**Kick-off: driverless low-lift pallet truck, 3,000 kg**

Our customers are integrators who sell driverless fleets to factories and warehouses. They need a truck that fetches heavy pallets from the floor, carries them and sets them down with no driver. They add their own fleet software, so we deliver a complete vehicle. We plan 300 a year, at a factory cost of at most €12,000.

**Load.** 3,000 kg, with its centre 600 mm from the pallet's near edge. Pallets are open-bottomed and entered along their runners: 800 x 1,200, 1,000 x 1,200 and 1,000 x 1,000 mm. The entry is 100 mm high, with at least 640 mm between the outer runners. There may be a centre runner up to 150 mm wide. Carried pallets must clear the floor by 90 mm.

**Travel.** 1.5 m/s laden on the level. Short ramps of 5% laden, floor joints 30 mm wide, steps of 10 mm. Floors are dry and indoors.

**Aisles and doors.** At most 1,900 mm long, 1,100 wide and 2,300 high. It must turn about its load wheels within a radius of 1,500 mm. Goods lifts limit the empty truck to 700 kg.

**Duty.** Eight hours on one charge, at 15 pallets an hour, each carried 60 m and followed by 60 m empty. The sites' chargers are for 51.2 V lithium batteries. One person with a trolley must be able to exchange a battery in five minutes.

**People.** The truck shares its aisles with people, so ISO 3691-4 applies. From full speed, laden and going down the ramp, it must stop within 3 m. The sensor that it navigates by must look out above 1,800 mm, over heads and loads.

**Service.** Site staff must be able to change the wearing parts without dismantling the truck.

Layout, processes and suppliers are open. Show me early what drives the cost.

---

Positions are measured from the fork heel: "behind" is toward the fork tips, "ahead" toward the body.

**1. The pallet fixes the forks**

A single lifting platform would be simplest, but the centre runner blocks it. A counterbalanced truck has at most 1,900 - 1,220 = 680 mm for its body. With the counterweight's centre 340 mm ahead of the heel, it needs 3,000 x 600 / 340 = 5,300 kg. The load must therefore stand on rollers inside the forks.

Two forks, each 173 wide and 600 over both, leave 20 mm a side between outer runners and 254 mm for the centre one. Their tops lie at 87, which is 13 under the entry.

**2. Where 3,000 kg goes**

With the forks lowered, the load axle is 822 behind the heel and the drive wheel 310 ahead. The rollers take 29.4 kN x 910 / 1,132 = 23.7 kN of the payload. With the frame's share that is about 12.5 kN a fork.

**3. One cylinder lifts both ends**

The roller arms must swing down as the heel rises. The lever from arm pivot to load axle is 134 and the horn's is 39, so each arm needs 12.5 x 134 / 39 = 43 kN. A cylinder in each fork would need 43,000 / 16 = 2,690 mm² at 16 MPa, a bore of 59. The fork is only 52 high inside.

One upright cylinder therefore lifts the fork frame from the body. The rise turns a crank, and a 40 x 28 push rod in each fork swings the arm. Upper links complete a parallelogram that keeps the forks level, and a torque tube joins both sides.

- Lift: 29.4 kN of payload and 1.7 kN of frame on a 60 bore make 11 MPa before friction. The drive is rated at 39.5 kN, 14 MPa.
- Rod: 43,000 / (22 x 40) = 49 MPa on greased bushes.
- Speed: 20 mm/s over 118 mm takes 6 s. A check valve holds the load without power.

**4. Small rollers on a rough floor**

Each fork has two 80 mm rollers, 104 apart on a rocker. While one crosses a 30 mm joint, the other is on sound floor. Lugs and arms stay 13 above the floor.

**5. One wheel drives and steers**

Two fixed driven wheels would save the steering, but they would scrub against rollers 1,132 away in every turn. One 230 mm wheel steers through ±110°, so it can stand crosswise and swing the body about the load axle.

- Level, laden, 2% rolling resistance: 3,600 x 9.81 x 0.02 x 0.115 = 81 N m, of 166 rated.
- 5% ramp: 2.47 kN x 0.115 = 284 N m, of 415 peak. This suits short ramps only.
- Steering on the spot: 0.6 x 9,000 N x 0.075 / 4 = 101 N m. The servo gives 1.27 x 40 x 84/18 x 0.9 = 213 N m.

A slewing ring carries the wheel's load. Both motors stand still above it, so no power cable twists.

**6. Grip without rocking**

The drive plate slides on two 25 mm guide rods. Two springs, each 4.5 mm compressed at 390 N/mm, press it down with 3.5 kN. The unit's own weight brings the empty wheel to about 4.2 kN. Stiff sprung casters on both sides hold the tall body upright. Harder casters would steady it more but take load off the driven wheel.

**7. Stopping with one braked wheel**

The full brake could lift the rollers of an empty truck. It therefore has two stages, 12 and 6 N m, and a pressure switch on the lift holds the second off at light loads. Two safety lidars look out through slots in the skirt's corners, and a sensing edge runs round the base's front and sides. Travel forks first is held to 0.3 m/s.

**8. Cost decides skins and drive**

At 300 a year, moulds for four large covers, at an assumed €250,000 over three years, add about €280 a truck. Vacuum-formed ABS needs only one-sided tools and a router. The wheel gearbox, motors, casters and power pack are bought, since our own castings would carry their tooling over few pieces. Frames are cut from plate and welded.

**Making**

- Frames, crank and arms: S355 plate, but S690 for the arm plates, laser- or plasma-cut. Most bores that must line up are reamed after welding.
- Skirt, column and head: S235 sheet, laser-cut and braked.
- Pins: 42CrMo4, turned, hardened and ground.
- Ram: C45, turned, ground and chromed.
- Steering gear: hobbed from quenched and tempered plate. Its pinion is case-hardened.
- Light strips: moulded polycarbonate, with draft.

**Bought**

Battery, servo drives, safety controller, lidars, slewing ring, rollers, bushes, valves and panel devices.

**Cables and hose**

The electrical plate stands ahead of the battery. Leads to the drive plate and fork frame have slack loops. One hose runs from the power pack to the cylinder, which has a hose-burst valve in its port.

**Assembly**

1. Weld, ream and coat the frames, then press in the bushes.
2. Fit casters, scanners and bumper to the body.
3. Bring in the drive unit from the front; add guide rods, springs and stays.
4. Build crank, links, arms and cylinder into the fork frame.
5. Roll it up to the body and join them. The left pivot pins and the foot pin pass through three holes in the left wall, which are then plugged.
6. Add power pack, electrics, column with head, battery and covers.

**Service**

The battery slides out through a door in the right wall. With the body jacked up, the drive wheel comes off its flange and drops out. Nipples grease the cross shaft, the rods' ends and the arm pivots; the pivots on the body and the links have none.

**Check against the brief**

- 3,000 kg at 600: lift force met, 31 of 39.5 kN. Strength to be tested. The arm horn's thin wall is the weak spot, at an estimated 290 MPa raised. A static test at 1.25 times the load means 363 MPa, over S355's yield, and a failed arm drops the load. The arm plates are therefore S690, which yields at 690 MPa; their welds and fatigue life have to be worked out.
- Pallets: the forks fit, with 20 mm a side and 13 mm above. Whether the truck steers in that closely is to be tested. Pallets with crossing bottom boards cannot be entered, and the tips stand 220 out of a 1,000 mm pallet. Is that much room free behind it? The buyer has to say.
- Floor clearance: not shown. The full stroke takes the forks to 205, which lifts the pallet 105. The upper lift switch may stop the pump 11 earlier, which leaves 94 of the 90 needed, and the laden front sinks by 2 or more. The switch's trip point has to be worked out, and its hole moved up if need be.
- Speed: met, 1.69 m/s.
- 5% ramp: torque met. It needs about 0.48 of grip, to be tested.
- Joints: to be tested.
- 10 mm steps: cleared underneath, but missed laden from standstill. Two rollers at about 6 kN need 0.88 of their load as push, over 10 kN; the wheel gives 415 / 0.115 = 3.6 kN. Sills need a wedge, 10 / 0.05 = 200 mm long at 5%. Will the buyer accept that? Empty: to be tested.
- Stop within 3 m: 1.69 x 0.15 + 1.69² / (2 x 0.68) = 2.35 m, to be tested. One braked wheel makes this long, so the protective field must reach 2.8 m.
- Turning radius: met, 1,342.
- Size: met, 1,720 x 960 x about 2,110.
- Mass: met, 600 kg.
- Eight hours: about 84 kJ a cycle and 150 W of electronics make 4.0 kWh, of 51.2 V x 106 Ah = 5.4 kWh. To be tested.
- 51.2 V: met, 16 cells of 3.2 V. Whether the sites' chargers fit the truck's contacts is still to be asked.
- Battery exchange: two screws, a plug and a latch; to be tested. It weighs 55 kg, hence the trolley.
- View above 1,800: met. The lidar stands on the head's level roof and its window faces ahead, at 2,035 + 3 + 46 = 2,084, so even a flat scan stays above 1,800. On the head's sloping front it would lean 39° forward, and such a scan would fall below 1,800 within 0.3 m.
- Changing wearing parts: missed for the bushes on the body and on the cross shaft, which come out only with the fork frame off. Either their life is worked out and lasts the truck's, or these pivots must change. Otherwise to be tested.
- ISO 3691-4: missed straight behind the fork tips, otherwise to be tested. Only plain photoelectric sensors look out there, with no safety rating, hence the 0.3 m/s. At that speed 3,600 kg can still crush a foot, so a safety-rated sensor must guard the tips' path; its kind, its place and how it lets the forks into a pallet have to be worked out, at extra cost. The tall body leans an estimated 2° at 0.3 g sideways.
- €12,000: not costed. Formed covers, cut plate and bought drive parts serve it. Prices must first be sought for the likely drivers: safety lidars, battery, drive unit and welded frames.

**Open points**

The model that follows has no safety-rated sensor behind the tips yet.

- Holding up its release: the arm plates' welds and fatigue life, guarding behind the tips, the upper lift switch's height, the bushes on body and cross shaft, the buyer's answers on sill wedges, chargers and room behind short pallets, prices.

design.py (build123d, millimetres) builds the pieces and their assembly, and ends with product, the parts list, where each made piece names the folder of its shop programs. Part 1 of 6:

FILE: design.py
"""Driverless low-lift pallet truck for 3,000 kg. y = 0 is the fork heel; the forks point to +y and stand lowered."""

import math
from functools import cache

from build123d import *


# ---- Stock plate
T1, T2, T3, T5, T6, T8, T10, T13, T16, T19, T32, T38 = 1.52, 2.28, 3.04, 4.76, 6.35, 7.94, 9.53, 12.7, 15.88, 19.05, 31.75, 38.1
LEAD_IN = 0.8                                           # chamfer at the mouth of a reamed bore
EDGE_BREAK = 0.4                                        # chamfer on the cut edges that a hand meets, made before welding and coating

# ---- Body
HALF, REAR = 460, -42                                   # outer faces of the side walls and of the rear wall
SIDE_FRONT, SIDE_TOP, SIDE_R = -273, 1236, 100
SLOT_LOW, SLOT_HIGH, SLOT_END = 68, 143, 180            # the scanners look out between base plate and deck
SKIRT_FRONT, SKIRT_TOP = -480, 250
SKIRT_RUN = [140, (3, 24), 12, (12.5, 1100), 10]        # from the middle to the corner: straights and (degrees, outer radius)
SEAM, SEAM_GAP = 1050, 0.8
INSIDE, BACK = HALF - T6, REAR - T3                     # inner faces of the side walls and of the rear wall
BASE_LOW, DECK_TOP = SLOT_LOW - T32, SLOT_HIGH + T16
RECESS = [(176, -469), (328, -404), (432, REAR)]        # the wall behind each scanner
RAIL_LOW, RAIL_H, EDGE_DEPTH, EDGE_BOX_TOP = 33, 24, 20, 25   # bumper rail and safety edge
RAIL_DEPTH, RAIL_WALL, RAIL_SLOT = 6.5, 1.5, 16         # the rail's C section
SCANNER_AT, SCANNER_SCREW = (404, -367), 22
DOOR_Y, DOOR_Z, DOOR_GAP = (-240, -65), (684, 1135), 1.5
LATCH_AT, LATCH_CUT = (-150, 1068), (32, 86)
RATING_AT, RATING_SIZE = (-147, 406), (98, 113)
CHARGE_AT, CHARGE_SCREWS, CHARGE_LAND = (-157, 400), (136, 70), (110, 74)   # contacts flush in the left wall
BAY_FRONT, SHELF_TOP, BEAM_LOW = -258, 688, 1172        # battery bay
BEAM_TOP, SHELF_LOW, EYE_SEAT = BEAM_LOW + T13, SHELF_TOP - T13, 1304
BATTERY_X, BATTERY_Y, BATTERY_H = (-200, 400), (-232, -73), 400   # case of 16 cells
SLIDE_STRIP, GUIDE_H, GUIDE_FLARE, KEEPER_X = (50, 1), 25, (44, 9), (130, 440)   # what the battery slides on, between and under
BATTERY_LOW = SHELF_TOP + SLIDE_STRIP[1]
TONGUE_W, TONGUE_DEEP, TONGUE_LAP, TONGUE_SLOT = 110, 40, 24, 5   # the door's hook below its sill
BULKHEAD_REAR, LEDGE, TOWER_FRONT = -164, 515, -345     # inner frame
BRACE_FRONT, BRACE_Z = -262, (310, 450)
PORTAL_HALF, PORTAL_TOP = 280, 674                      # the fork frame's opening in the rear wall
ACCESS_D = 28                                           # plugged holes in the left wall, for the two left pivot pins and the foot pin

# ---- Formed covers. A row runs across the right half of a cover; its points are (x, y, z).
COVER_WALL, SHOULDER_WALL, HOOD_WALL = 3.2, 2.7, 2.7
COVER_ROWS = [
    [(0, -488, 200), (110, -485, 200), (221, -475, 200), (230, -470, 200), (352, -455, 200), (433, -422, 200), (457, -353, 200), (461, -261, 200)],
    [(0, -489, 650), (131, -482, 650), (262, -461, 650), (271, -455, 650), (357, -433, 650), (427, -399, 650), (456, -336, 650), (461, -261, 650)],
    [(0, -490, 1100), (156, -478, 1100), (312, -438, 1100), (321, -431, 1100), (367, -402, 1100), (425, -360, 1100), (455, -315, 1100), (462, -261, 1100)]]
SHOULDER_ROWS = [
    [(170, -477, 1000), (238, -463, 1000), (302, -444, 1000), (361, -411, 1000), (425, -367, 1000), (456, -319, 1000), (464, -261, 1000)],
    [(170, -474, 1066), (240, -459, 1066), (309, -438, 1065), (364, -405, 1063), (425, -363, 1061), (455, -317, 1060), (462, -261, 1060)],
    [(170, -458, 1136), (243, -444, 1133), (316, -425, 1130), (372, -389, 1126), (427, -355, 1120), (453, -311, 1118), (460, -261, 1116)],
    [(170, -415, 1200), (249, -403, 1197), (328, -388, 1192), (377, -357, 1184), (428, -336, 1175), (452, -297, 1171), (460, -258, 1162)],
    [(170, -347, 1252), (254, -340, 1248), (338, -331, 1243), (383, -312, 1233), (428, -299, 1221), (451, -272, 1214), (462, -243, 1195)],
    [(170, -263, 1281), (258, -260, 1280), (345, -257, 1278), (388, -246, 1265), (427, -240, 1250), (450, -227, 1240), (464, -214, 1218)],
    [(170, -173, 1292), (258, -173, 1292), (346, -173, 1292), (386, -173, 1276), (426, -173, 1260), (451, -173, 1250), (466, -173, 1226)]]
HOOD_ROWS = [
    [(0, -499, 990), (93, -495, 990), (186, -483, 990), (202, -479, 990), (210, -476, 990), (223, -459, 990)],
    [(0, -495, 1062), (93, -491, 1062), (185, -479, 1062), (202, -475, 1062), (210, -472, 1062), (223, -455, 1062)],
    [(0, -484, 1134), (92, -480, 1133), (184, -468, 1132), (205, -461, 1130), (213, -458, 1129), (227, -440, 1123)],
    [(0, -451, 1201), (91, -448, 1200), (182, -438, 1196), (211, -428, 1187), (220, -424, 1185), (236, -406, 1172)],
    [(0, -398, 1262), (90, -396, 1260), (180, -390, 1255), (216, -378, 1238), (226, -375, 1235), (242, -360, 1216)],
    [(0, -332, 1317), (89, -331, 1315), (178, -327, 1310), (219, -314, 1280), (229, -312, 1277), (245, -302, 1254)],
    [(0, -255, 1355), (88, -255, 1354), (175, -253, 1350), (219, -245, 1303), (229, -244, 1300), (245, -240, 1275)],
    [(0, -173, 1366), (86, -173, 1366), (172, -173, 1366), (219, -173, 1310), (229, -173, 1307), (245, -173, 1282)]]
SHOULDER_INNER, SHOULDER_TOP, HOOD_TOP = 204, SHOULDER_ROWS[-1][0][2], HOOD_ROWS[-1][0][2]
HOOD_LOW, HOOD_HALF, HOOD_NOTCH = 1031, 235, 217
HOOD_EDGE = [(-470, 1020), (-466, 1075), (-452.5, 1130), (-410.5, 1197), (-345, 1251.5), (-262, 1284.5), (-173, 1293)]   # (y, z) of the rim on the shoulders
VENT_FIELD = [(264, 273), (411, 273), (415, 635), (283, 642), (254, 385)]   # (x, z)
VENT_TALL = [(294, 388), (394, 388), (398, 607), (319, 607)]
VENT_SMALL = [(299, 308), (390, 308), (391, 368), (299, 368)]
VENT_STEP, VENT_SLOT, VENT_PITCH, VENT_COUNT = 3, 4, 8.75, 21
FLANK, CREASE_BLEND = 21, 5                                     # slope of the recesses' flanks, and how far creases are rounded
NAME_HALF, NAME_TOP, NAME_DEPTH = 213, 314, 6                   # the recess along the cover's lower edge
STRIP = [(365, -402, 1082), (424, -362, 1082), (425, -340, 1170), (428, -258, 1246), (388, -258, 1262), (375, -363, 1174)]
STRIP_VIEW, STRIP_BELOW = 45, 70                                # its window is routed from this far above the front
STRIP_RIM, STRIP_DRAFT, STRIP_GATE_X = 6, 3, 360.5              # the rim behind the shoulder, the least draft of its edge, its flat for the gate
SCREEN_AT, SCREEN_TILT = (0, -346, 1275), 47
SCREEN_W, SCREEN_H, SCREEN_CUT = 210, 146, (172, 120)
PANEL_AT, PANEL_TILT = (0, -431, 1160), 62
PANEL_TOP, PANEL_LOW, PANEL_H = 272, 256, 106
PANEL_SCREWS = [(121, -44), (127, 45)]
PANEL_CUT = [(70, -44), (70, -12), (118, 4), (118, 44)]
POCKET_AT, POCKET_TILT, POCKET, POCKET_EDGE = (0, -383, 1202), 54, [(128, -115), (139, 161)], 7   # the console's pocket below both floors
COVER_SIDE_SCREWS, COVER_FRONT_SCREW = [(-285.5, 305), (-285.7, 683), (-286, 1036)], (228, 1036)
EYE_AT, EYE_HOLE, STOP_AT = (308, -138), 38, (402, -132)
SEAM_WALL, SEAM_LAP, STOP_STAY_W = 2.5, (26, 15), 44   # the strip behind the seam, its laps below and above it, and the stop button's stay

CONTROLS = [(x, 26) for x in (-101, -61, -20, 20, 61, 101)] + [(x, -23) for x in (-50, 0, 50)]   # on the switch plate

# ---- Column and head
COLUMN_W, COLUMN_FRONT, COLUMN_REAR, COLUMN_TOP = 172, -176, -91, 1895
COLUMN_LOW, COLUMN_Y = BEAM_TOP + T10, (COLUMN_FRONT + COLUMN_REAR) / 2
COLUMN_R, COLUMN_SLOTS, PORT_Z, PORT_SCREWS = 7, range(1413, 1484, 10), 1705, (52, 74)
FOOT_SCREWS, SPEAKER_Z = (224, 96), 1448
HEAD_HALF, HEAD_WALL, HEAD_BEVEL, TRAY_PLAY = 100, T2, 19, 0.2
HEAD_SIDE = [(-88, 1897), (-88, 2035), (-311, 2035), (-399, 1964), (-357, 1914), (-248, 1897)]   # (y, z); the roof is level, for the lidar
HEAD_SCREWS = [(-162, 1917), (-111, 1917)]
CHIN_SCREWS = [(-366, 1939), (-353, 1924), (-325, 1918), (-296, 1914)]
HEAD_SLOTS = [(-251, 1952), (-222, 1952), (-193, 1952)]
LAMP_AT, LIDAR_ALONG, LIDAR_SCREWS, LIDAR_PLATE_SCREWS = (-134, 1986), 56, 40, (70, 60)
SUPPORT_HALF, SUPPORT_LOW, SUPPORT_KNEE, SUPPORT_TOE, SUPPORT_R = 104, 1782, COLUMN_FRONT - 19, COLUMN_FRONT - 92, 56
AERIAL_X, AERIAL_Y, AERIAL_Z, AERIAL_SCREW_Z, AERIAL_LEAD_Z = 127, (-146, -116), (1540, 1640), 1620, 1564
AERIAL_HALF, AERIAL_LIP = 25, 20
PENDANT_AT, PENDANT_LEAN, HOLDER_SCREW_Z = (-157, sum(AERIAL_Y) / 2, 1526), 14, 1560

# ---- Forks
FORK_LENGTH, FORK_W, FORK_H, FORK_TOP, FORK_BEVEL = 1220, 173, 60, 87, 2.5
OVER_FORKS = 600
FORK_X, FORK_LOW, FORK_UNDER, NOSE_Y = (OVER_FORKS - FORK_W) / 2, FORK_TOP - FORK_H, FORK_TOP - T8, FORK_LENGTH - FORK_W / 2
WINDOW_W, WINDOW_Y, TIP_SCREWS = 130, (646, 926), (50, 1078)
TIP_BRACKET_Y, TIP_SENSOR_Z, LEAD_HOLE = NOSE_Y + 16, 50, (FORK_X - 60, 55)
PALLET_SENSOR = (266, 115)                              # (x, z): it faces the edge of the pallet's deck (100 to 144 high, 87 to 131 carried)
STROKE = 118                                            # up to 205
HEEL, HEEL_TOP, RIB_LOW, RIB_FRONT = T19, 660, 521, -66   # raised, the rib leaves 25 for a finger under the rear wall
BEAM, BEAM_HIGH, ROD_NOTCH = T32, 160, 46               # the beam under the heel plate, which ties the blades to the spines
DUCT_D, DUCT_Y = 8, (110, 990)

# ---- Lift linkage as lowered, (y, z). Crank and upper links make a parallelogram
# At the rated load a push rod carries 43 kN lowered and 35 raised, which is 50 MPa on the greased bushes; the forks stay level within 1.
CRANK_PIVOT, CROSS_SHAFT, CRANK_PIN = (-221, 173), (-61, 108), (-94, 61)
LINK_RISE = 384
LINK_PIVOT, LINK_PIN = (CRANK_PIVOT[0], CRANK_PIVOT[1] + LINK_RISE), (CROSS_SHAFT[0], CROSS_SHAFT[1] + LINK_RISE)
LINK_TIE, CRANK_TIE = (tuple(0.4 * a + 0.6 * b for a, b in zip(*ends)) for ends in ((LINK_PIVOT, LINK_PIN), (CRANK_PIVOT, CROSS_SHAFT)))
FORK_SHIFT = CRANK_PIVOT[0] - CROSS_SHAFT[0] + math.sqrt(math.dist(CRANK_PIVOT, CROSS_SHAFT) ** 2 - (CROSS_SHAFT[1] + STROKE - CRANK_PIVOT[1]) ** 2)   # raised, the forks stand so much further back
ARM_PIVOT, ARM_PIN, ROCKER_PIVOT = (688, 30), (677, 69), (822, 40)
FLOOR_GAP, ARM_BOSS, HORN_R = 13, 22, 17.5              # lugs and arms clear a step of 10
HORN_SWEEP = FORK_TOP - ARM_PIVOT[1] - 1                # the arm's horn swings under the fork's top, clear of the pallet's deck
ROLLER_D, ROLLER_W, ROLLER_PITCH = 80, 70, 104
ROCKER_H, ROCKER_RANGE, ROCKER_STOP_D = 40, (-12, 70), 8   # the rockers swing against the roller arms
PIN_D, BUSH_OD, AXLE_D, ROCKER_BUSH_OD = 22, 25, 20, 23
PIN_PLAY, SIDE_PLAY, ARM_PLAY, CENTRE_DEPTH = 0.04, 0.5, 1.2, 3
SHIM, PIN_HEAD, PIN_FLAT, CLIP_GROOVE = 1, 27, 11.5, 21   # the flat on a pin's head lies against a welded keeper
LONG_BUSH, ARM_BUSH, SHORT_BUSH, BUSH_GRIP = 40, 20, 12, 0.06   # lengths; the grip is a bush's oversize in its reamed seat
HUB_OD, ARM_TUBE_OD, ROD_HEAD_OD, CROSS_NOSE = 36, 34, 32, 26
# The clevises of crank and links have 3 a side for the welded frames' pitch. The crank is located on the right only, by a longer hub and two shim packs;
# each link is shimmed at its spine so that it hangs free on its tower hub. The rod eyes float.
LEVER_PLAY, LOCATING_HUB, LEVER_SHIM = 3, 45, (32, 2.5)
LEVER_GAP = LONG_BUSH + 2 * LEVER_PLAY
HUB_COLLAR, TIE_D, TIE_ENDS = 44, 25, 20                # the hubs stop on their towers, and the plates on their ties
LEVER_X = (LEVER_GAP + T13) / 2                         # crank and link plates, from the fork's middle
LEVER_ROOM = 42                                         # deck and bulkhead keep this far from it
ROCKER_X = ROLLER_W / 2 + SHIM + SIDE_PLAY + T13 / 2    # the rollers float between the pinned rocker plates
ARM_X, BAR_X = ROCKER_X + T13 + ARM_PLAY, (FORK_W - T13) / 2
CHEEK_X = BAR_X - (T13 + T10) / 2
ARM_BUSH_X = CHEEK_X + (ARM_BUSH - T10) / 2             # the arm's bushes lie close beside its plates
ARM_LOCK_WAY = 140                                      # the pivot's spring pin lies near the neutral axis through the whole swing
SET_SCREW_WAY, SET_SCREW_OUT = 205, 20                  # the rod pin's set screws lie below the horn's thin wall, which carries the raised load
NIPPLE_D, HEAD_NIPPLE_WAY = 6, 30                       # drive-in grease nipples
ROD_START, ROD_SECTION = 70, (40, 28)                   # the push rod begins this far behind the crank pin
NECK_W, NECK_FREE, NECK_LAP = 80, 34, 56                # its flat neck passes 7 over the arm's tube and 3 under the fork's top
EYE_D, EYE_END, EYE_NECK, EYE_LENGTH = 52, 19, 36, ROD_START + 30

# ---- Lift cylinder and power pack
CYLINDER_Y, FOOT_PIN_Z, HEAD_PIN_Z, OIL_PORT_Z = -124, 205, 494, 243
BORE, BARREL_OD, RAM_D, PISTON_H, GUIDE_GROOVE = 60, 75, 45, 35, 56.9
BARREL_LOW, PISTON_LOW, GLAND_THREAD, GLAND_IN = 262, 268, 64, 27
RAM_GROUND, GLAND_BORE, BAND = RAM_D - 0.08, RAM_D + 0.4, (48.1, 8, 10)   # chromed, the ram is f7; its guide band's groove: diameter, start, width
GLAND_PILOT, PILOT_H = 66, 5
SPOT_FACE, SPOT_D, PASSAGE_X, SEAL_H = 35.5, 23, 19, 2  # ISO 1179-1 port G1/4, with a bonded seal
GLAND_LOW = PISTON_LOW + PISTON_H + STROKE
FOOT_BORE = 22.25                                       # the foot ribs are reamed loose, and a jig holds them in line to 0.2; the pin is only ever pressed down
FOOT_RIB_X, HEAD_EAR_X = BARREL_OD / 2 + 1 + T13 / 2, RAM_D / 2 + SIDE_PLAY + T13 / 2
LIFT_SWITCHES = [(HEAD_EAR_X, 480), (HEAD_EAR_X, RIB_LOW + STROKE - 11)]
PACK_AT, PACK_SCREWS = (325, 380), (144, 56)            # (x, z) on the right brace

# ---- Drive unit and casters
STEER_Y, WHEEL_D, WHEEL_W, WHEEL_BOLTS = -310, 230, 75, 80
BEVEL_X, BEVEL_RATIO, HELICAL_RATIO, CASE_TOP = 62, 5.7, 3.8, 276
MODULE, GEAR_TEETH, PINION_TEETH, BACKLASH = 3, 84, 18, 0.15
PINION_WAY, PINION_OUT = -35, MODULE * (GEAR_TEETH + PINION_TEETH) / 2
REDUCER_RATIO, SERVO_ROTOR_D, SERVO_STACK, AIR_GAP = 40, 30, (125, 175), 0.4   # the steering servo's two planetary stages, and its magnet rotor above the flange
HOME_WAY, HOME_OUT = -130, 114
GEAR_H, SHOULDER_GAP = 18.5, 0.4                        # the gear is ground on both faces, and the pilot ring's shoulder stays this far under the race that clamps it
DOWEL_D, DOWEL_LENGTH, DOWEL_IN, DOWEL_WAY = 8, 28, 10, 22.5   # two dowels, pressed into the gearbox, take the steering torque from the gear
DOWEL_SLOT = (9, DOWEL_D + 0.04)                        # they stand in radial slots, so that their distance is free and the pilot ring alone centres the gear
ANGLE_TEETH, ANGLE_WAY = 16, PINION_WAY - 27 * 360 / GEAR_TEETH   # the angle encoder's measuring gear, 27 teeth from the pinion
ANGLE_OUT, ANGLE_PILOT, ANGLE_PCD = MODULE * (GEAR_TEETH + ANGLE_TEETH) / 2, 56, 72
RING_LOW, RING_H, RING_INNER_PCD, RING_OUTER_PCD = CASE_TOP + GEAR_H, 25, 112, 187
PLATE_LOW = RING_LOW + RING_H + 2
PLATE_TOP, MOTOR_PCD, SERVO_PCD = PLATE_LOW + T16, 145, 90
RING_BORE, RING_OD, RING_RECESS, RING_PLAY = 90, 210, T19 - T16, 0.12   # the slewing ring is piloted in the plate and on the pilot ring
PILOT_OD, PILOT_STEP, SPIGOT_D, PILOT_PLAY = 94, 8, 60, 0.04   # the four pilots hold motor and gearbox in line within 0.16, and the coupling takes 0.3
COUPLING_D, COUPLING_H, INPUT_D, MOTOR_SHAFT_D = 52, 36, 20, 22
COUPLING_LOW = RING_LOW + 0.5
MOTOR_SEAT, SERVO_SEAT, ANGLE_SEAT, GEAR_SEAT = (d + PILOT_PLAY for d in (110, 50, ANGLE_PILOT, PILOT_OD))
RING_SEAT = RING_OD + RING_PLAY
GUIDE_X, GUIDE_D, GUIDE_ENDS, SLEEVE_OD = 165, 25, 16, 42
GUIDE_GROUND, GUIDE_SEAT, GUIDE_FLOAT = GUIDE_D - 0.03, 28, 17   # f7 rods; the left one finds its place in a wide hole and is nutted last
DROP, BUMP = 4, 16                                      # travel of the suspension
# 2 x 390 N/mm beside casters of 1,000 N and 400 N/mm each. Empty, the drive wheel bears 4.2 kN. With 3,000 kg carried at 600 it bears 5.7 kN, each caster 1.8,
# and the front is 2 further down; with that load picked up at 400, 9 and 3.4 kN and 6. Empty, the truck leans 0.5 degrees at 0.17 g sideways and 2 at 0.3 g, and stands 0.4 g.
SPRING_WIRE, SPRING_OD, SPRING_COILS, SPRING_FITTED, SPRING_FREE = 13, 70, 4, 130, 134.5
SLEEVE_LOW, SEAT_LOW = DECK_TOP + DROP, PLATE_TOP + SPRING_FITTED
STAY_SCREWS = (-330, -290)
CASTER_AT, CASTER_D, CASTER_TRAIL, CASTER_SCREWS = (270, -300), 80, 26, (80, 64)
CASTER_PIVOT, CASTER_SWING, CASTER_W = (-30, 52.5), 10, 50   # the caster's sprung arm lifts its wheel by 10, and meets its stop before the bumper meets the floor
CASTER_GAP, CASTER_CHEEK = CASTER_W + 2, 6

# ---- Electrical plate: (x, z) of each unit's middle, its width, height and depth
PLATE_FACE, PLATE_HALF, PLATE_SCREWS_X = BAY_FRONT - T3, 340, (-310, 0, 310)
UNITS = {"Traction drive": (-215, 790, 190, 140, 65), "Steering drive": (-40, 790, 110, 140, 45), "Converter": (105, 790, 130, 140, 50),
         "Main contactor": (255, 830, 90, 60, 70), "Fuse box": (255, 745, 140, 64, 40), "Charge contactor": (-222, 1100, 80, 60, 60), "Controller": (-190, 950, 225, 120, 57),
         "Ethernet switch": (150, 950, 80, 100, 35), "WLAN client": (250, 950, 80, 100, 30), "Terminal rail": (0, 1065, 220, 36, 45),
         "Safety controller": (255, 1110, 130, 90, 60), "Precharger": (255, 880, 90, 32, 30)}
BOARD_AT, BOARD_SIZE, BOARD_HOLES, STANDOFF = (15, 950), (164, 100), (154, 90), 10
BOARD_PLUGS = {"left stop": (-48, 36), "left strip": (-31, 36), "lamps": (-18, 36), "console stop": (16, 36), "right strip": (33, 36), "right stop": (50, 36), "controller": (-73, 0), "safety": (73, 8),
               "drives": (-64, -36), "precharge": (-51, -36), "brake": (-39, -36), "valve": (-16, -36), "pump": (13, -36), "contactor": (31, -36), "supply": (52, -36)}
GROMMETS, CABLE_WAY, CHARGE_WAY, EDGE_WAY = [(0, 1130), (-300, 1108)], (85, 420), (-330, -150), (432, -100)
LARGE_WAY, SMALL_WAY = 50, 16                           # holes that take grommets and sleeves
STAY_X, STAY_Z, BRACKET_X, BRACKET_PLAY = 139, (1085, 1135), 246, 0.2


# ---------------------------------------------------------------- Shapes that several pieces share
def sin(degrees):
    return math.sin(math.radians(degrees))


def cos(degrees):
    return math.cos(math.radians(degrees))


def outline(*corners):
    """A face through corners (x, y), or (x, y, radius) where it is rounded; always counter-clockwise."""
    if sum(a[0] * b[1] - a[1] * b[0] for a, b in zip(corners, corners[1:] + corners[:1])) < 0:
        corners = corners[::-1]
    face = Face(Wire.make_polygon([c[:2] for c in corners]))
    for x, y, radius in (c for c in corners if len(c) == 3):
        face = face.fillet_2d(radius, [face.vertices().sort_by_distance((x, y, 0))[0]])
    return face


def both_sides(*corners):
    """The corners of a right half, followed by those of the left."""
    return (*corners, *((-c[0], *c[1:]) for c in corners[::-1]))


def block(x0, x1, y0, y1, z0, z1):
    return Solid.make_box(x1 - x0, y1 - y0, z1 - z0, Plane((x0, y0, z0)))


def grid(width, height, at=(0, 0)):
    return [(at[0] + i * width / 2, at[1] + j * height / 2) for i in (-1, 1) for j in (-1, 1)]


def ring(pcd, count, start=0.0, at=(0, 0)):
    return [(at[0] + pcd / 2 * cos(start + 360 * k / count), at[1] + pcd / 2 * sin(start + 360 * k / count)) for k in range(count)]


def belt(*circles):
    """The outline that is drawn taut round circles (x, y, radius), counter-clockwise."""
    runs = []
    for (x0, y0, r0), (x1, y1, r1) in zip(circles, circles[1:] + circles[:1]):
        way = math.degrees(math.atan2(y1 - y0, x1 - x0) - math.acos((r0 - r1) / math.hypot(x1 - x0, y1 - y0)))
        runs.append((Vector(x0 + r0 * cos(way), y0 + r0 * sin(way)), Vector(x1 + r1 * cos(way), y1 + r1 * sin(way))))
    edges = []
    for (a, b), (c, _) in zip(runs, runs[1:] + runs[:1]):
        edges += [Edge.make_line(a, b), Edge.make_tangent_arc(b, (b - a).normalized(), c)]
    return Face(Wire(edges))


def strip(thickness, radius, *points):
    """The section of a bent sheet: one face runs through points, the metal lies left of them, and the bends have this inner radius."""
    points = [Vector(p) for p in points]
    ways = [(b - a).normalized() for a, b in zip(points, points[1:])]
    near, far = [], []
    for k, p in enumerate(points):
        before, after = ways[max(k - 1, 0)], ways[min(k, len(ways) - 1)]
        q = p + Vector(0, 0, 1).cross(before + after) * (thickness / (1 + before.dot(after)))
        turn = before.cross(after).Z
        radii = ((), ()) if abs(turn) < 1e-9 else ((radius + thickness,), (radius,))[::1 if turn > 0 else -1]
        near.append((p.X, p.Y, *radii[0]))
        far.append((q.X, q.Y, *radii[1]))
    return outline(*near, *far[::-1])


def turned(*corners):
    """Half the section of a round piece, (radius, z)."""
    return Plane.XZ * outline(*corners)


def sleeve_section(bore, outside, length, edge=0.4):
    """Half the section of a plain sleeve with broken outer edges."""
    return turned((bore / 2, 0), (outside / 2 - edge, 0), (outside / 2, edge), (outside / 2, length - edge), (outside / 2 - edge, length), (bore / 2, length))


CLINCH = {3: (4.2, 6.3, 1.5), 4: (5.4, 7.9, 2), 5: (6.4, 8.7, 2)}   # hole, body and height of a self-clinching nut
PITCH = {3: 0.5, 4: 0.7, 5: 0.8, 6: 1.0, 8: 1.25, 10: 1.5, 16: 2.0, 20: 2.5}


def tapped(size, depth, pitch=None):
    """A blind tapped hole down from z = 0, with its core drill running on."""
    pitch = pitch or PITCH[size]
    core, end = round(size - pitch + 0.01, 1) / 2, depth + 3 * pitch
    return Solid.revolve(turned((0, 0), (size / 2, 0), (size / 2, -depth), (core, -depth), (core, -end), (0, -end - 0.6 * core)), 360, Axis.Z)


def seat(at, way):
    """A place whose z points that way."""
    return Plane(at, x_dir=(0, 1, 0) if abs(Vector(way).normalized().Y) < 0.9 else (1, 0, 0), z_dir=way).location


def mouths(builder, *sizes):
    """The rims of a flat piece's bores of these sizes."""
    return [edge for edge in builder.edges().filter_by(GeomType.CIRCLE) if edge.is_closed and abs(edge.normal().Z) > 0.999 and any(abs(2 * edge.radius - d) < 0.001 for d in sizes)]


def rims(builder, *levels, axis=Axis.Z):
    """The edges of a piece's faces at these levels along the axis, less its round holes."""
    faces = [face for face in builder.faces().filter_by(axis) if any(abs(face.center().dot(axis.direction) - level) < 0.001 for level in levels)]
    return ShapeList(edge for face in faces for edge in face.edges() if not edge.is_closed)


def radial(point, z, way, out):
    """A place that lies so far out from a bore at point, and points away from it."""
    return seat((point[0] + out * cos(way), point[1] + out * sin(way), z), (cos(way), sin(way), 0))


def across(x, thickness):
    """The place of a plate that is drawn in (y, z) and has its middle at x."""
    return Plane.YZ.offset(x - thickness / 2).location


def facing(y):
    """The place of a plate that is drawn in (x, z) and grows toward the front from y."""
    return Plane.XZ.offset(-y).location


def sunk_rows(rows, creases, depth):
    """The rows of a cover, moved inward square to its surface and mitred at the creases."""
    net = [[Vector(p) for p in row] for row in rows]
    moved = []
    for i, row in enumerate(net):
        moved.append([])
        for j, p in enumerate(row):
            along = net[min(i + 1, len(net) - 1)][j] - net[max(i - 1, 0)][j]
            if all(q.Y == p.Y for q in row):
                along = Vector(0, 1, 0)
            sides = [(b - a).cross(along).normalized() for a, b in zip(row[max(j - 1, 0):], row[max(j, 1):j + 2])]
            normal = (sides[0] + sides[-1]).normalized()
            step = normal * (depth / normal.dot(sides[0]) if j in creases else depth)
            if depth and all(q.Z == p.Z for q in row):  # a level row stays level
                step = Vector(step.X, step.Y, 0) * (step.length ** 2 / (step.X ** 2 + step.Y ** 2))
            moved[-1].append(p - step)
    return moved


def lofted(rows, creases, depth, feet):
    """The solid under a cover's rows, sunk by depth, with its creases rounded. Each section is closed through its two feet."""
    sections = []
    for outer, row, (first, last) in zip(rows, sunk_rows(rows, creases, depth), feet):
        ends = [0, *creases, len(row) - 1]
        runs = [Edge.make_spline(row[a:b + 1], parameters=list(range(b - a + 1))) if b > a + 1 else Edge.make_line(row[a], row[b]) for a, b in zip(ends, ends[1:])]
        blend = lambda j, way: min(CREASE_BLEND, *(0.46 * math.dist(outer[j], outer[j + k]) for k in (-1, 1))) - (row[j] - Vector(outer[j])).dot(way) if j in creases else 0
        runs = [run.trim(blend(a, run % 0) / run.length, 1 - blend(b, -(run % 1)) / run.length) for run, a, b in zip(runs, ends, ends[1:])]
        edges = [runs[0], *(edge for before, j, run in zip(runs, creases, runs[1:]) for edge in (Edge.make_bezier(before @ 1, row[j], run @ 0), run))]
        sections.append(Wire([*edges, Edge.make_line(row[-1], last), Edge.make_line(last, first), Edge.make_line(first, row[0])]))
    body = Solid.make_loft(sections)
    if len({y for x, y, z in rows[-1]}) == 1:           # shoulders and hood run on straight to the rear
        body = body + Solid.extrude(Face(sections[-1]), (0, 170, 0))
    return body


def whole_rows(rows):
    return [[(-x, y, z) for x, y, z in row[:0:-1]] + row for row in rows]


@cache
def cover_body(depth):
    feet = [((-480 + depth, -230, row[0][2]), (480 - depth, -230, row[0][2])) for row in COVER_ROWS]
    return lofted(whole_rows(COVER_ROWS), (1, 4, 5, 9, 10, 13), depth, feet)


@cache
def shoulder_body(depth):
    feet = [((165 + depth, y, 1000), (520 - depth, y, 1000)) for y in range(-233, -172, 10)]
    return lofted(SHOULDER_ROWS, (2, 5), depth, feet)


@cache
def hood_body(depth):
    feet = [((-330 + depth, y, 990), (330 - depth, y, 990)) for y in range(-348, -172, 25)]
    return lofted(whole_rows(HOOD_ROWS), (1, 2, 3, 7, 8, 9), depth, feet)


def surface_at(body, point, way):
    """Where a ray meets a cover's body first, and the outward normal there."""
    spot, normal = body.find_intersection_points(Axis(point, way))[0]
    return spot, normal if normal.dot(Vector(way)) < 0 else -normal


def cover_dent(corners, radius, level, depth, wall):
    """What a recess takes from the front cover's body, from level down by depth; with wall, from its room."""
    rings = [[], [], [], []]
    for edge in outline(*((x, z, radius) for x, z in corners)).outer_wire().order_edges():
        rows = []
        for k in range(5):
            flat, way = edge.position_at(k / 4), edge.tangent_at(k / 4)
            spot, normal = surface_at(cover_body(0), (flat.X, -600, flat.Y), (0, 1, 0))
            out = Vector(way.X, -(way.X * normal.X + way.Y * normal.Z) / normal.Y, way.Y).cross(normal).normalized()
            rim = spot - normal * (level + wall) + out * wall * sin(FLANK / 2) / cos(FLANK / 2)
            slope = normal + out * cos(FLANK) / sin(FLANK)
            high, low = rim + slope * 0.8, rim - slope * (depth + 0.8)
            rows.append((Vector(high.X, -520, high.Z), high, low, Vector(low.X, -330, low.Z)))
        for edges, points in zip(rings, zip(*rows)):
            edges.append(Edge.make_spline(list(points), parameters=list(range(5))))
    return Solid.make_loft([Wire(edges) for edges in rings], ruled=True) - cover_body(level + depth + wall)


@cache
def cover_form(wall):
    """The front cover's outer body with its recesses; with wall, the room inside it."""
    field = cover_dent(VENT_FIELD, 24, 0, VENT_STEP, wall)
    vents = [cover_dent(corners, 14, VENT_STEP, VENT_STEP, wall) for corners in (VENT_TALL, VENT_SMALL)]
    name = cover_dent(both_sides((NAME_HALF, SKIRT_TOP - 36), (NAME_HALF, NAME_TOP)), 22, 0, NAME_DEPTH, wall)
    body = cover_body(wall) - name - [field, field.mirror(Plane.YZ)]
    return body - [*vents, *(vent.mirror(Plane.YZ) for vent in vents)]


def vent_slots():
    """The centre lines of all four vents' slots, (x, z)."""
    tall = [(320 + 22 * k / (VENT_COUNT - 1), 369, 408 + k * VENT_PITCH) for k in range(VENT_COUNT)]
    rows = [(322, 364, 328 + 10 * k) for k in range(3)] + tall
    return [Edge.make_line((s * x0, z), (s * x1, z)) for s in (1, -1) for x0, x1, z in rows]


def rounded_box(width, height, radius, at=(0, 0)):
    (x0, y0), _, _, (x1, y1) = grid(width, height, at)
    return outline((x0, y0, radius), (x1, y0, radius), (x1, y1, radius), (x0, y1, radius))


def hood_notch():
    return rounded_box(2 * HOOD_NOTCH, 80, 3.5, (0, HOOD_LOW - SEAM_GAP + 40))


def column_notch():
    return Plane.XY.offset(HOOD_TOP) * rounded_box(COLUMN_W + 2, 200, 6, (0, COLUMN_FRONT - 1 + 100))


def screen_opening():
    return SCREEN_PLANE * rounded_box(*SCREEN_CUT, 5)


def panel_opening():
    return PANEL_PLANE * outline(*both_sides(*((x, y, 5) for x, y in PANEL_CUT)))


@cache
def cover_seats():
    """The seats of the front cover's eight screws, z outward: those in the right side, the left side, then the front."""
    rays = [((600, y, z), (-1, 0, 0)) for y, z in COVER_SIDE_SCREWS] + [((COVER_FRONT_SCREW[0], -600, COVER_FRONT_SCREW[1]), (0, 1, 0))]
    right = [surface_at(cover_body(0), *ray) for ray in rays]
    left = [(Vector(-p.X, p.Y, p.Z), Vector(-n.X, n.Y, n.Z)) for p, n in right]
    return [Plane(p, x_dir=Vector(0, 0, 1).cross(n), z_dir=n) for p, n in right[:3] + left[:3] + [right[3], left[3]]]


def side_profile(low, grow=0.0):
    """The side wall seen from the side, (y, z)."""
    return outline((SIDE_FRONT - grow, low), (REAR + 40 * bool(grow), low), (REAR + 40 * bool(grow), SIDE_TOP + grow), (SIDE_FRONT - grow, SIDE_TOP + grow, SIDE_R + grow))


def hood_edge():
    """What is routed off the hood's flanks, (y, z)."""
    with BuildSketch() as waste:
        with BuildLine():
            for k in range(0, len(HOOD_EDGE) - 1, 2):
                ThreePointArc(*HOOD_EDGE[k:k + 3])
            Polyline(HOOD_EDGE[-1], (0, HOOD_EDGE[-1][1]), (0, 980), (HOOD_EDGE[0][0], 980), HOOD_EDGE[0])
        make_face()
    return waste.sketch


def tilted(at, tilt):
    return Plane(at, x_dir=(1, 0, 0), z_dir=(0, -sin(tilt), cos(tilt)))


SCREEN_PLANE, PANEL_PLANE, STRIP_PLANE = tilted(SCREEN_AT, SCREEN_TILT), tilted(PANEL_AT, PANEL_TILT), tilted((0, -330, 1180), STRIP_VIEW)


def strip_window(grow=0.0):
    """The light strip's window, seen along the router's spindle."""
    spots = [(p.X, p.Y) for p in (STRIP_PLANE.to_local_coords(Vector(p)) for p in STRIP)]
    with BuildSketch() as window:
        with BuildLine():
            Line(spots[0], spots[1])
            ThreePointArc(*spots[1:4])
            Line(spots[3], spots[4])
            ThreePointArc(spots[4], spots[5], spots[0])
        make_face()
        fillet(window.vertices(), 3.5)
        if grow:
            offset(amount=grow)
    return STRIP_PLANE * window.sketch


@cache
def hood_form(wall):
    """The hood's outer body with the console's pocket, whose flanks the forming tool can leave; with wall, the room inside it."""
    (low_x, low_y), (top_x, top_y) = POCKET
    rims = []
    for rise in (0, 80):
        side, up, corner = 0.6 * rise + 0.57 * wall, 1.6 * rise + 0.29 * wall, 4 + 0.18 * rise + wall
        shape = outline(*both_sides((low_x + side, low_y - side, corner), (top_x + side, top_y + up, corner)))
        rims.append((tilted(POCKET_AT, POCKET_TILT).offset(rise - wall) * shape).outer_wire())
    under = SCREEN_PLANE.offset(-wall) * block(-250, 250, -300, 300, -99, 0) & PANEL_PLANE.offset(-wall) * block(-240, 240, -300, 400, -140, 0)
    pocket = Solid.make_loft(rims, ruled=True) - under
    body = hood_body(wall) - pocket
    crown = max(body.faces().filter_by(GeomType.BSPLINE), key=lambda face: len(face.inner_wires()))
    return body.fillet(POCKET_EDGE - wall, crown.inner_wires()[0].edges())


def screen_screws():
    return grid(SCREEN_W - 18, SCREEN_H - 40)


def panel_screws():
    return both_sides(*PANEL_SCREWS)


@cache
def stop_seat():
    """The seat of the stop button on the right shoulder."""
    spot, normal = surface_at(shoulder_body(0), (*STOP_AT, 1400), (0, 0, -1))
    return Plane(spot, x_dir=(0, 1, 0), z_dir=normal)


# ---------------------------------------------------------------- Covers
@cache
def make_front_cover():
    with BuildPart() as cover:
        add(cover_form(0))
        add(block(-500, 500, -520, SIDE_FRONT - 0.5, SKIRT_TOP + 0.5, SEAM - SEAM_GAP / 2), mode=Mode.INTERSECT)
        add(cover_form(COVER_WALL), mode=Mode.SUBTRACT)
        with BuildSketch(Plane.XZ.offset(400)):
            add(hood_notch())
            for line in vent_slots():
                with Locations(line.center()):
                    SlotCenterToCenter(line.length, VENT_SLOT)
        extrude(amount=120, mode=Mode.SUBTRACT)
        with Locations(*cover_seats()):
            Cylinder(6.5 / 2, 12, mode=Mode.SUBTRACT)
    return cover.part


@cache
def make_shoulder_right():
    with BuildPart() as shoulder:
        add(shoulder_body(0))
        add(block(SHOULDER_INNER, 500, -520, REAR, SEAM + SEAM_GAP / 2, 1400), mode=Mode.INTERSECT)
        extrude(Plane.YZ * side_profile(1000, 0.5), 600, mode=Mode.SUBTRACT)
        add(shoulder_body(SHOULDER_WALL), mode=Mode.SUBTRACT)
        extrude(strip_window(), 70, both=True, mode=Mode.SUBTRACT)
        with Locations((*EYE_AT, SHOULDER_TOP)):
            Cylinder(EYE_HOLE / 2, 12, mode=Mode.SUBTRACT)
        with Locations(stop_seat()):
            Cylinder(22.5 / 2, 12, mode=Mode.SUBTRACT)
    return shoulder.part


@cache
def make_shoulder_left():
    return mirror(make_shoulder_right(), Plane.YZ)


@cache
def make_hood():
    with BuildPart() as hood:
        add(hood_form(0))
        add(block(-HOOD_HALF, HOOD_HALF, -520, REAR, HOOD_LOW, 1400), mode=Mode.INTERSECT)
        for side in (1, -1):
            extrude(Plane.YZ.offset(side * 190) * hood_edge(), 50, dir=(side, 0, 0), mode=Mode.SUBTRACT)
        add(hood_form(HOOD_WALL), mode=Mode.SUBTRACT)
        for opening in (column_notch(), screen_opening(), panel_opening()):
            extrude(opening, 6, both=True, mode=Mode.SUBTRACT)
        for plane, spots in ((SCREEN_PLANE, screen_screws()), (PANEL_PLANE, panel_screws())):
            with Locations(plane), Locations(*spots):
                Cylinder(4.5 / 2, 10, mode=Mode.SUBTRACT)
    return hood.part


@cache
def strip_plug():
    """What fills the window, with a mould's draft."""
    return extrude(strip_window().moved(Pos(STRIP_PLANE.z_dir * -STRIP_BELOW)), 105, taper=0.55, mode=Mode.PRIVATE) & shoulder_body(0)


@cache
def strip_rim():
    """What lies inside the rim's edge. That edge stands square to the shoulder, or as nearly so as the core's draft allows."""
    pull, rings = STRIP_PLANE.z_dir, [[], [], [], []]
    level = lambda p, height: p + pull * (height - (p - STRIP_PLANE.origin).dot(pull))
    for edge in strip_window(STRIP_RIM).face().outer_wire().order_edges():
        rows = []
        for k in range(7):
            spot, normal = surface_at(shoulder_body(SHOULDER_WALL), edge @ (k / 6) + pull * 100, -pull)
            out = (edge % (k / 6)).cross(pull)
            way = pull + out * max(normal.dot(out) / normal.dot(pull), sin(STRIP_DRAFT) / cos(STRIP_DRAFT))
            high, low = (spot + way * (rise / way.dot(normal)) for rise in (1, -3))
            rows.append((level(high, 40), high, low, level(low, -100)))
        for edges, points in zip(rings, zip(*rows)):
            edges.append(Edge.make_spline(list(points), parameters=list(range(7))))
    return split(Solid.make_loft([Wire(edges) for edges in rings], ruled=True), Plane.YZ.offset(STRIP_GATE_X), mode=Mode.PRIVATE)


@cache
def make_light_strip_right():
    """A diffuser that fills the window, with a rim that is bonded behind the shoulder."""
    with BuildPart() as lens:
        add(strip_plug())
        add(strip_rim() & shoulder_body(SHOULDER_WALL + 0.05))
        add(shoulder_body(SHOULDER_WALL + 2), mode=Mode.SUBTRACT)
    return lens.part


@cache
def make_light_strip_left():
    return mirror(make_light_strip_right(), Plane.YZ)


STRIP_MIDDLE = [STRIP_PLANE.to_local_coords((Vector(STRIP[a]) + Vector(STRIP[b])) / 2) for a, b in ((0, 1), (5, 2), (4, 3))]


@cache
def make_led_tape_right():
    with BuildPart() as tape:
        extrude(STRIP_PLANE * outline(*((p.X + s * 6, p.Y) for s in (1, -1) for p in STRIP_MIDDLE[::s])), 60, both=True)
        add(shoulder_body(SHOULDER_WALL + 2.05), mode=Mode.INTERSECT)
        add(shoulder_body(SHOULDER_WALL + 5), mode=Mode.SUBTRACT)
    return tape.part


@cache
def make_led_tape_left():
    return mirror(make_led_tape_right(), Plane.YZ)


@cache
def make_seam_strip_right():
    """Bonded behind the shoulder's lower edge. It reaches down behind the front cover, whose two top screws clamp it to the frame."""
    band = lambda low, high: block(HOOD_NOTCH + 2, 500, -520, SIDE_FRONT - 1, low, high)
    with BuildPart() as lap:
        add(band(SEAM - SEAM_LAP[0], SEAM) & cover_body(COVER_WALL + 0.05))
        add(band(SEAM, SEAM + SEAM_LAP[1]) & shoulder_body(SHOULDER_WALL + 0.05))
        add(cover_body(COVER_WALL + SEAM_WALL), mode=Mode.SUBTRACT)
        with Locations(cover_seats()[2], cover_seats()[6]):
            Cylinder(6.5 / 2, 20, mode=Mode.SUBTRACT)
    return lap.part


@cache
def make_seam_strip_left():
    return mirror(make_seam_strip_right(), Plane.YZ)


def make_stop_stay():
    """Stands on the top beam, and takes the blow on the stop button, whose nut clamps the shoulder to it."""
    under = stop_seat().offset(-SHOULDER_WALL)
    way = Vector(under.z_dir.Z, 0, -under.z_dir.X)
    tip, knee = under.origin - way * 22, under.origin + way * 32
    with BuildPart() as stay:
        extrude(Plane.XZ * strip(T3, T3, (knee.X, BEAM_TOP), (knee.X, knee.Z), (tip.X, tip.Z)), STOP_STAY_W / 2, both=True)
        with Locations(Pos(0, -STOP_AT[1]) * under.location):
            Cylinder(23 / 2, 12, mode=Mode.SUBTRACT)
    return stay.part


def make_cover_block():
    """Bonded under a cover; a screw through the rear wall goes into it."""
    with BuildPart() as boss:
        Box(20, 20, 25, align=(Align.CENTER, Align.CENTER, Align.MAX))
        Hole(3.3 / 2)
    return boss.part


def cover_blocks():
    """The blocks under the right shoulder, the left shoulder and the hood, z toward the rear."""
    slope = stop_seat()
    under = slope.origin - slope.z_dir * (SHOULDER_WALL + 10.02)
    right = [((260, SHOULDER_TOP - SHOULDER_WALL - 10.02), (0, 1)), ((under.X, under.Z), (slope.z_dir.X, slope.z_dir.Z))]
    spots = [(s, *spot) for s in (1, -1) for spot in right] + [(s, (130, HOOD_TOP - HOOD_WALL - 10.02), (0, 1)) for s in (1, -1)]
    return [Plane((s * x, BACK, z), x_dir=(s * u, 0, v), z_dir=(0, 1, 0)).location for s, (x, z), (u, v) in spots]


def make_switch_plate():
    with BuildPart() as plate:
        extrude(outline(*both_sides((PANEL_LOW / 2, -PANEL_H / 2, 6), (PANEL_TOP / 2, PANEL_H / 2, 6))), T2)
        with Locations(*CONTROLS):
            Hole(22.3 / 2)  # IEC 60947-5-1 mounting hole
        with Locations(*panel_screws()):
            Hole(4.5 / 2)
    return plate.part


# ---------------------------------------------------------------- Body frame
def skirt_line(out, end):
    """The body's outline in plan, moved outward by out: from y = end on the left, round the front, to y = end on the right."""
    spot, heading, edges = Vector(0, SKIRT_FRONT), 0, []
    shifted = lambda p, h: p + Vector(sin(h), -cos(h)) * out
    for step in (*SKIRT_RUN, "corner", "side"):
        if step == "corner":
            step = (90 - heading, (HALF - spot.X) / (1 - sin(heading)))
        if isinstance(step, tuple):
            centre = spot + Vector(-sin(heading), cos(heading)) * step[1]
            arc = [(centre + Vector(sin(h), -cos(h)) * step[1], h) for h in (heading, heading + step[0] / 2, heading + step[0])]
            edges.append(Edge.make_three_point_arc(*(shifted(*p) for p in arc)))
            spot, heading = arc[-1]
        else:
            start, spot = spot, spot + Vector(cos(heading), sin(heading)) * (end - spot.Y if step == "side" else step)
            edges.append(Edge.make_line(shifted(start, heading), shifted(spot, heading)))
    middle = edges[0].end_point()
    return Wire([*(e.mirror(Plane.YZ) for e in edges[:0:-1]), Edge.make_line((-middle.X, middle.Y), middle), *edges[1:]])


def plan(out, end):
    """The face inside that outline."""
    face = Face(Wire([*skirt_line(out, end).edges(), Edge.make_line((HALF + out, end), (-HALF - out, end))]))
    return face if face.normal_at().Z > 0 else -face


def rail_screws(out):
    front = [seat((x, SKIRT_FRONT - out, RAIL_LOW + RAIL_H / 2), (0, -1, 0)) for x in (-100, 100)]
    return front + [seat((s * (HALF + out), y, RAIL_LOW + RAIL_H / 2), (s, 0, 0)) for s in (1, -1) for y in (-330, -205, -80)]


def make_base_plate(broken=True):
    (x0, y0), (x1, y1), (x2, y2) = RECESS
    with BuildPart() as base:
        extrude(plan(0, REAR), T32)
        extrude(outline(*both_sides((x0 + 8, y0 + 20, 20), (x1 - 6, y1 + 8, 14), (x2 - 5, y2 + 10))), T32, mode=Mode.SUBTRACT)
        with Locations(*(Pos(0, 0, -BASE_LOW) * at for at in rail_screws(0))):
            add(tapped(5, 12), mode=Mode.SUBTRACT)
        if broken:
            chamfer(rims(base, 0, T32), EDGE_BREAK)
    return base.part


def make_skirt(broken=True):
    with BuildPart() as skirt:
        extrude(plan(0, SIDE_FRONT), SKIRT_TOP - SLOT_LOW)
        extrude(plan(-T6, SIDE_FRONT), SKIRT_TOP - SLOT_LOW, mode=Mode.SUBTRACT)
        roll = skirt_line(0, SIDE_FRONT).edges().filter_by(GeomType.CIRCLE).sort_by(SortBy.RADIUS)[-1]
        x, y, way = abs(roll.arc_center.X), roll.arc_center.Y, math.degrees(math.asin((SLOT_END - abs(roll.arc_center.X)) / roll.radius))
        slot = outline((x, y), (x + 1200 * sin(way), y - 1200 * cos(way)), (600, y - 1200), (600, y))
        extrude([slot, slot.mirror(Plane.YZ)], SLOT_HIGH - SLOT_LOW, dir=(0, 0, 1), mode=Mode.SUBTRACT)
        if broken:
            chamfer([edge for edge in rims(skirt, 0, SLOT_HIGH - SLOT_LOW, SKIRT_TOP - SLOT_LOW) if abs(edge.length - T6) > 0.01], EDGE_BREAK)
    return skirt.part

def make_recess_wall():
    with BuildPart() as wall:
        extrude(strip(T5, 6, *RECESS[:2], (RECESS[2][0] - 0.5, RECESS[2][1] - 2)), (SLOT_HIGH - SLOT_LOW) / 2, both=True)
    return wall.part


def scanner_screws(side):
    return [(side * SCANNER_AT[0] + k * SCANNER_SCREW, SCANNER_AT[1]) for k in (-1, 1)]


def caster_screws(side):
    return grid(*CASTER_SCREWS, (side * CASTER_AT[0], CASTER_AT[1]))


def rear_screws():
    """(x, z) of the rear wall's screws in the deck, the shelf and the top beam."""
    rows = ((-380, 380), SLOT_HIGH + T16 / 2), ((-400, -130, 130, 400), SHELF_TOP - T13 / 2), ((-400, -130, 130, 400), BEAM_LOW + T13 / 2)
    return [[(x, z) for x in xs] for xs, z in rows]


def make_deck(broken=True):
    slot = CRANK_PIVOT[0] - 31
    with BuildPart() as deck:
        extrude(plan(-T6, BACK), T16)
        rear = both_sides((FORK_X - LEVER_ROOM, -100, 8), (FORK_X - LEVER_ROOM, slot, 8), (FORK_X + LEVER_ROOM, slot, 8), (FORK_X + LEVER_ROOM, -120, 8), (PORTAL_HALF + 8, -120, 8), (PORTAL_HALF + 8, 0))
        extrude(outline(*rear), T16, mode=Mode.SUBTRACT)
        with BuildSketch():
            with Locations((0, STEER_Y)):
                Circle(133)
            add(rounded_box(104, WHEEL_D + 8, 8, (-52, STEER_Y)))  # with the body jacked up, the wheel slides off its flange here and drops out
        extrude(amount=T16, mode=Mode.SUBTRACT)
        if broken:
            chamfer(rims(deck, 0), EDGE_BREAK)
        with Locations((GUIDE_X, STEER_Y)):
            Hole(GUIDE_ENDS / 2)
        with Locations((-GUIDE_X, STEER_Y)):
            Hole(GUIDE_FLOAT / 2)
        with Locations(*caster_screws(1), *caster_screws(-1)):
            Hole(8 / 2)
        with Locations(*scanner_screws(1), *scanner_screws(-1)):
            Hole(5.5 / 2)
        with Locations(*both_sides(SCANNER_AT), EDGE_WAY):
            Hole(SMALL_WAY / 2)  # leads of the scanners and the safety edge
        with Locations(*(seat((x, BACK, T16 / 2), (0, 1, 0)) for x, z in rear_screws()[0])):
            add(tapped(6, 15), mode=Mode.SUBTRACT)
    return deck.part


def door_opening(gap=0.0):
    return outline((DOOR_Y[0] + gap, DOOR_Z[0], 4), (DOOR_Y[1] - gap, DOOR_Z[0], 4), (DOOR_Y[1] - gap, DOOR_Z[1] - gap, 4), (DOOR_Y[0] + gap, DOOR_Z[1] - gap, 4))


def make_side_wall_right(broken=True):
    with BuildPart() as wall:
        extrude(side_profile(SLOT_HIGH), T6)
        extrude(door_opening(), T6, mode=Mode.SUBTRACT)
        if broken:
            chamfer(rims(wall, 0, T6), EDGE_BREAK)
    return wall.part


ACCESS_HOLES = [CRANK_PIVOT, LINK_PIVOT, (CYLINDER_Y, FOOT_PIN_Z)]


def make_side_wall_left(broken=True):
    with BuildPart() as wall:
        extrude(side_profile(SLOT_HIGH), T6)
        with Locations(*ACCESS_HOLES):
            Hole(ACCESS_D / 2)
        with Locations(*grid(*CHARGE_SCREWS, CHARGE_AT)):
            Hole(6 / 2)
        extrude(rounded_box(CHARGE_LAND[0] + 1, CHARGE_LAND[1] + 1, 4, CHARGE_AT), T6, mode=Mode.SUBTRACT)
        if broken:
            chamfer(rims(wall, 0, T6), EDGE_BREAK)
    return wall.part


def make_battery_door(broken=True):
    with BuildPart() as door:
        extrude(door_opening(DOOR_GAP), T6)
        with BuildSketch():
            with Locations(LATCH_AT):
                RectangleRounded(*LATCH_CUT, 3)
        extrude(amount=T6, mode=Mode.SUBTRACT)
        if broken:
            chamfer([edge for face in door.faces().filter_by(Axis.Z) for edge in face.outer_wire().edges()], EDGE_BREAK)
    return door.part


def make_door_tongue():
    """Hooks the door behind its sill. Let go, the door leans out by 13 degrees and hangs by it in the shelf's slot."""
    with BuildPart() as tongue:
        extrude(rounded_box(TONGUE_W, TONGUE_DEEP + TONGUE_LAP, 6, (0, (TONGUE_LAP - TONGUE_DEEP) / 2)), T3)
    return tongue.part


def make_door_stop():
    with BuildPart() as stop:
        with BuildSketch():
            RectangleRounded(20, 26, 3)
        extrude(amount=T3)
    return stop.part


def make_rating_plate():
    with BuildPart() as plate:
        with BuildSketch():
            RectangleRounded(*RATING_SIZE, 3)
        extrude(amount=T1)
    return plate.part


def make_tower():
    """Carries the crank's pivot, the upper link's pivot and the guide rod's stay."""
    slot = CRANK_PIVOT[0] - 28
    with BuildPart() as tower:
        extrude(outline((TOWER_FRONT, DECK_TOP), (slot, DECK_TOP), (slot, SLOT_HIGH, 8), (BULKHEAD_REAR - 25, SLOT_HIGH, 10), (BULKHEAD_REAR, DECK_TOP + 20, 10), (BULKHEAD_REAR, SHELF_LOW),
                        (BAY_FRONT, SHELF_LOW), (BAY_FRONT, LEDGE, 10), (TOWER_FRONT, LEDGE, 3)), T19)
        with Locations(CRANK_PIVOT, LINK_PIVOT):
            Hole((HUB_OD + 0.4) / 2)
        with Locations(*(seat((y, LEDGE, T19 / 2), (0, 1, 0)) for y in STAY_SCREWS)):
            add(tapped(8, 19), mode=Mode.SUBTRACT)
    return tower.part


def hub(length):
    """About its middle. It is welded through a tower, with its collar on the outer face; its tapered ends lead the crank's or the link's plates on."""
    bore, shank, collar, half = BUSH_OD / 2, HUB_OD / 2, HUB_COLLAR / 2, length / 2
    with BuildPart() as boss:
        revolve(turned((bore, -half), (shank - 2, -half), (shank, 2 - half), (shank, T19 / 2), (collar, T19 / 2), (collar, half - 2), (collar - 2, half), (bore, half)), Axis.Z)
        chamfer(mouths(boss, BUSH_OD), LEAD_IN)
    return boss.part


def make_tower_hub():
    return hub(LONG_BUSH)


def make_locating_hub():
    """Fills the crank's right clevis, and so holds the fork frame sideways."""
    return hub(LOCATING_HUB)


def make_bulkhead():
    narrow, wide = FORK_X - LEVER_ROOM, FORK_X - T19 / 2   # narrow where the crank and the links swing
    with BuildPart() as wall:
        extrude(outline(*both_sides((narrow, DECK_TOP), (narrow, 270, 8), (wide, 270), (wide, 480), (narrow, 480, 8), (narrow, SHELF_LOW))), T13)
        with Locations(*LIFT_SWITCHES):
            Hole(12 / 2)
        with Locations(*both_sides(CABLE_WAY)):
            Hole(LARGE_WAY / 2)  # cable ways
    return wall.part


def make_foot_rib():
    """A pair of these carries the cylinder's foot pin."""
    with BuildPart() as rib:
        extrude(outline((BULKHEAD_REAR, DECK_TOP), (-100, DECK_TOP), (-100, 300, 20), (BULKHEAD_REAR + 14, 450, 8), (BULKHEAD_REAR, 450)), T13)
        with Locations((CYLINDER_Y, FOOT_PIN_Z)):
            Hole(FOOT_BORE / 2)
        chamfer(mouths(rib, FOOT_BORE), LEAD_IN)
        with Locations((CYLINDER_Y, OIL_PORT_Z)):
            Hole(30 / 2)
    return rib.part


def make_brace():
    """Ties a tower to its side wall; the right one carries the power pack."""
    with BuildPart() as brace:
        extrude(outline((FORK_X + T19 / 2, BRACE_Z[0]), (INSIDE, BRACE_Z[0]), (INSIDE, BRACE_Z[1]), (FORK_X + T19 / 2, BRACE_Z[1])), T10)
        with Locations(*grid(*PACK_SCREWS, PACK_AT)):
            Hole(8 / 2)
        with Locations(PACK_AT):
            Hole(44 / 2)
    return brace.part


def bay_edge_holes(row):
    front = [seat((x, BAY_FRONT, T13 / 2), (0, -1, 0)) for x in PLATE_SCREWS_X]
    return front + [seat((x, BACK, T13 / 2), (0, 1, 0)) for x, z in rear_screws()[row]]


def battery_screws():
    return [(BATTERY_X[1] + 18, sum(BATTERY_Y) / 2 + k * 50) for k in (-1, 1)]


def driver_notches():
    """In the bay's front edges, over the traction motor's rear screws."""
    return [rounded_box(18, 20, 4, (x, BAY_FRONT)) for x, y in ring(MOTOR_PCD, 4, 45)[:2]]
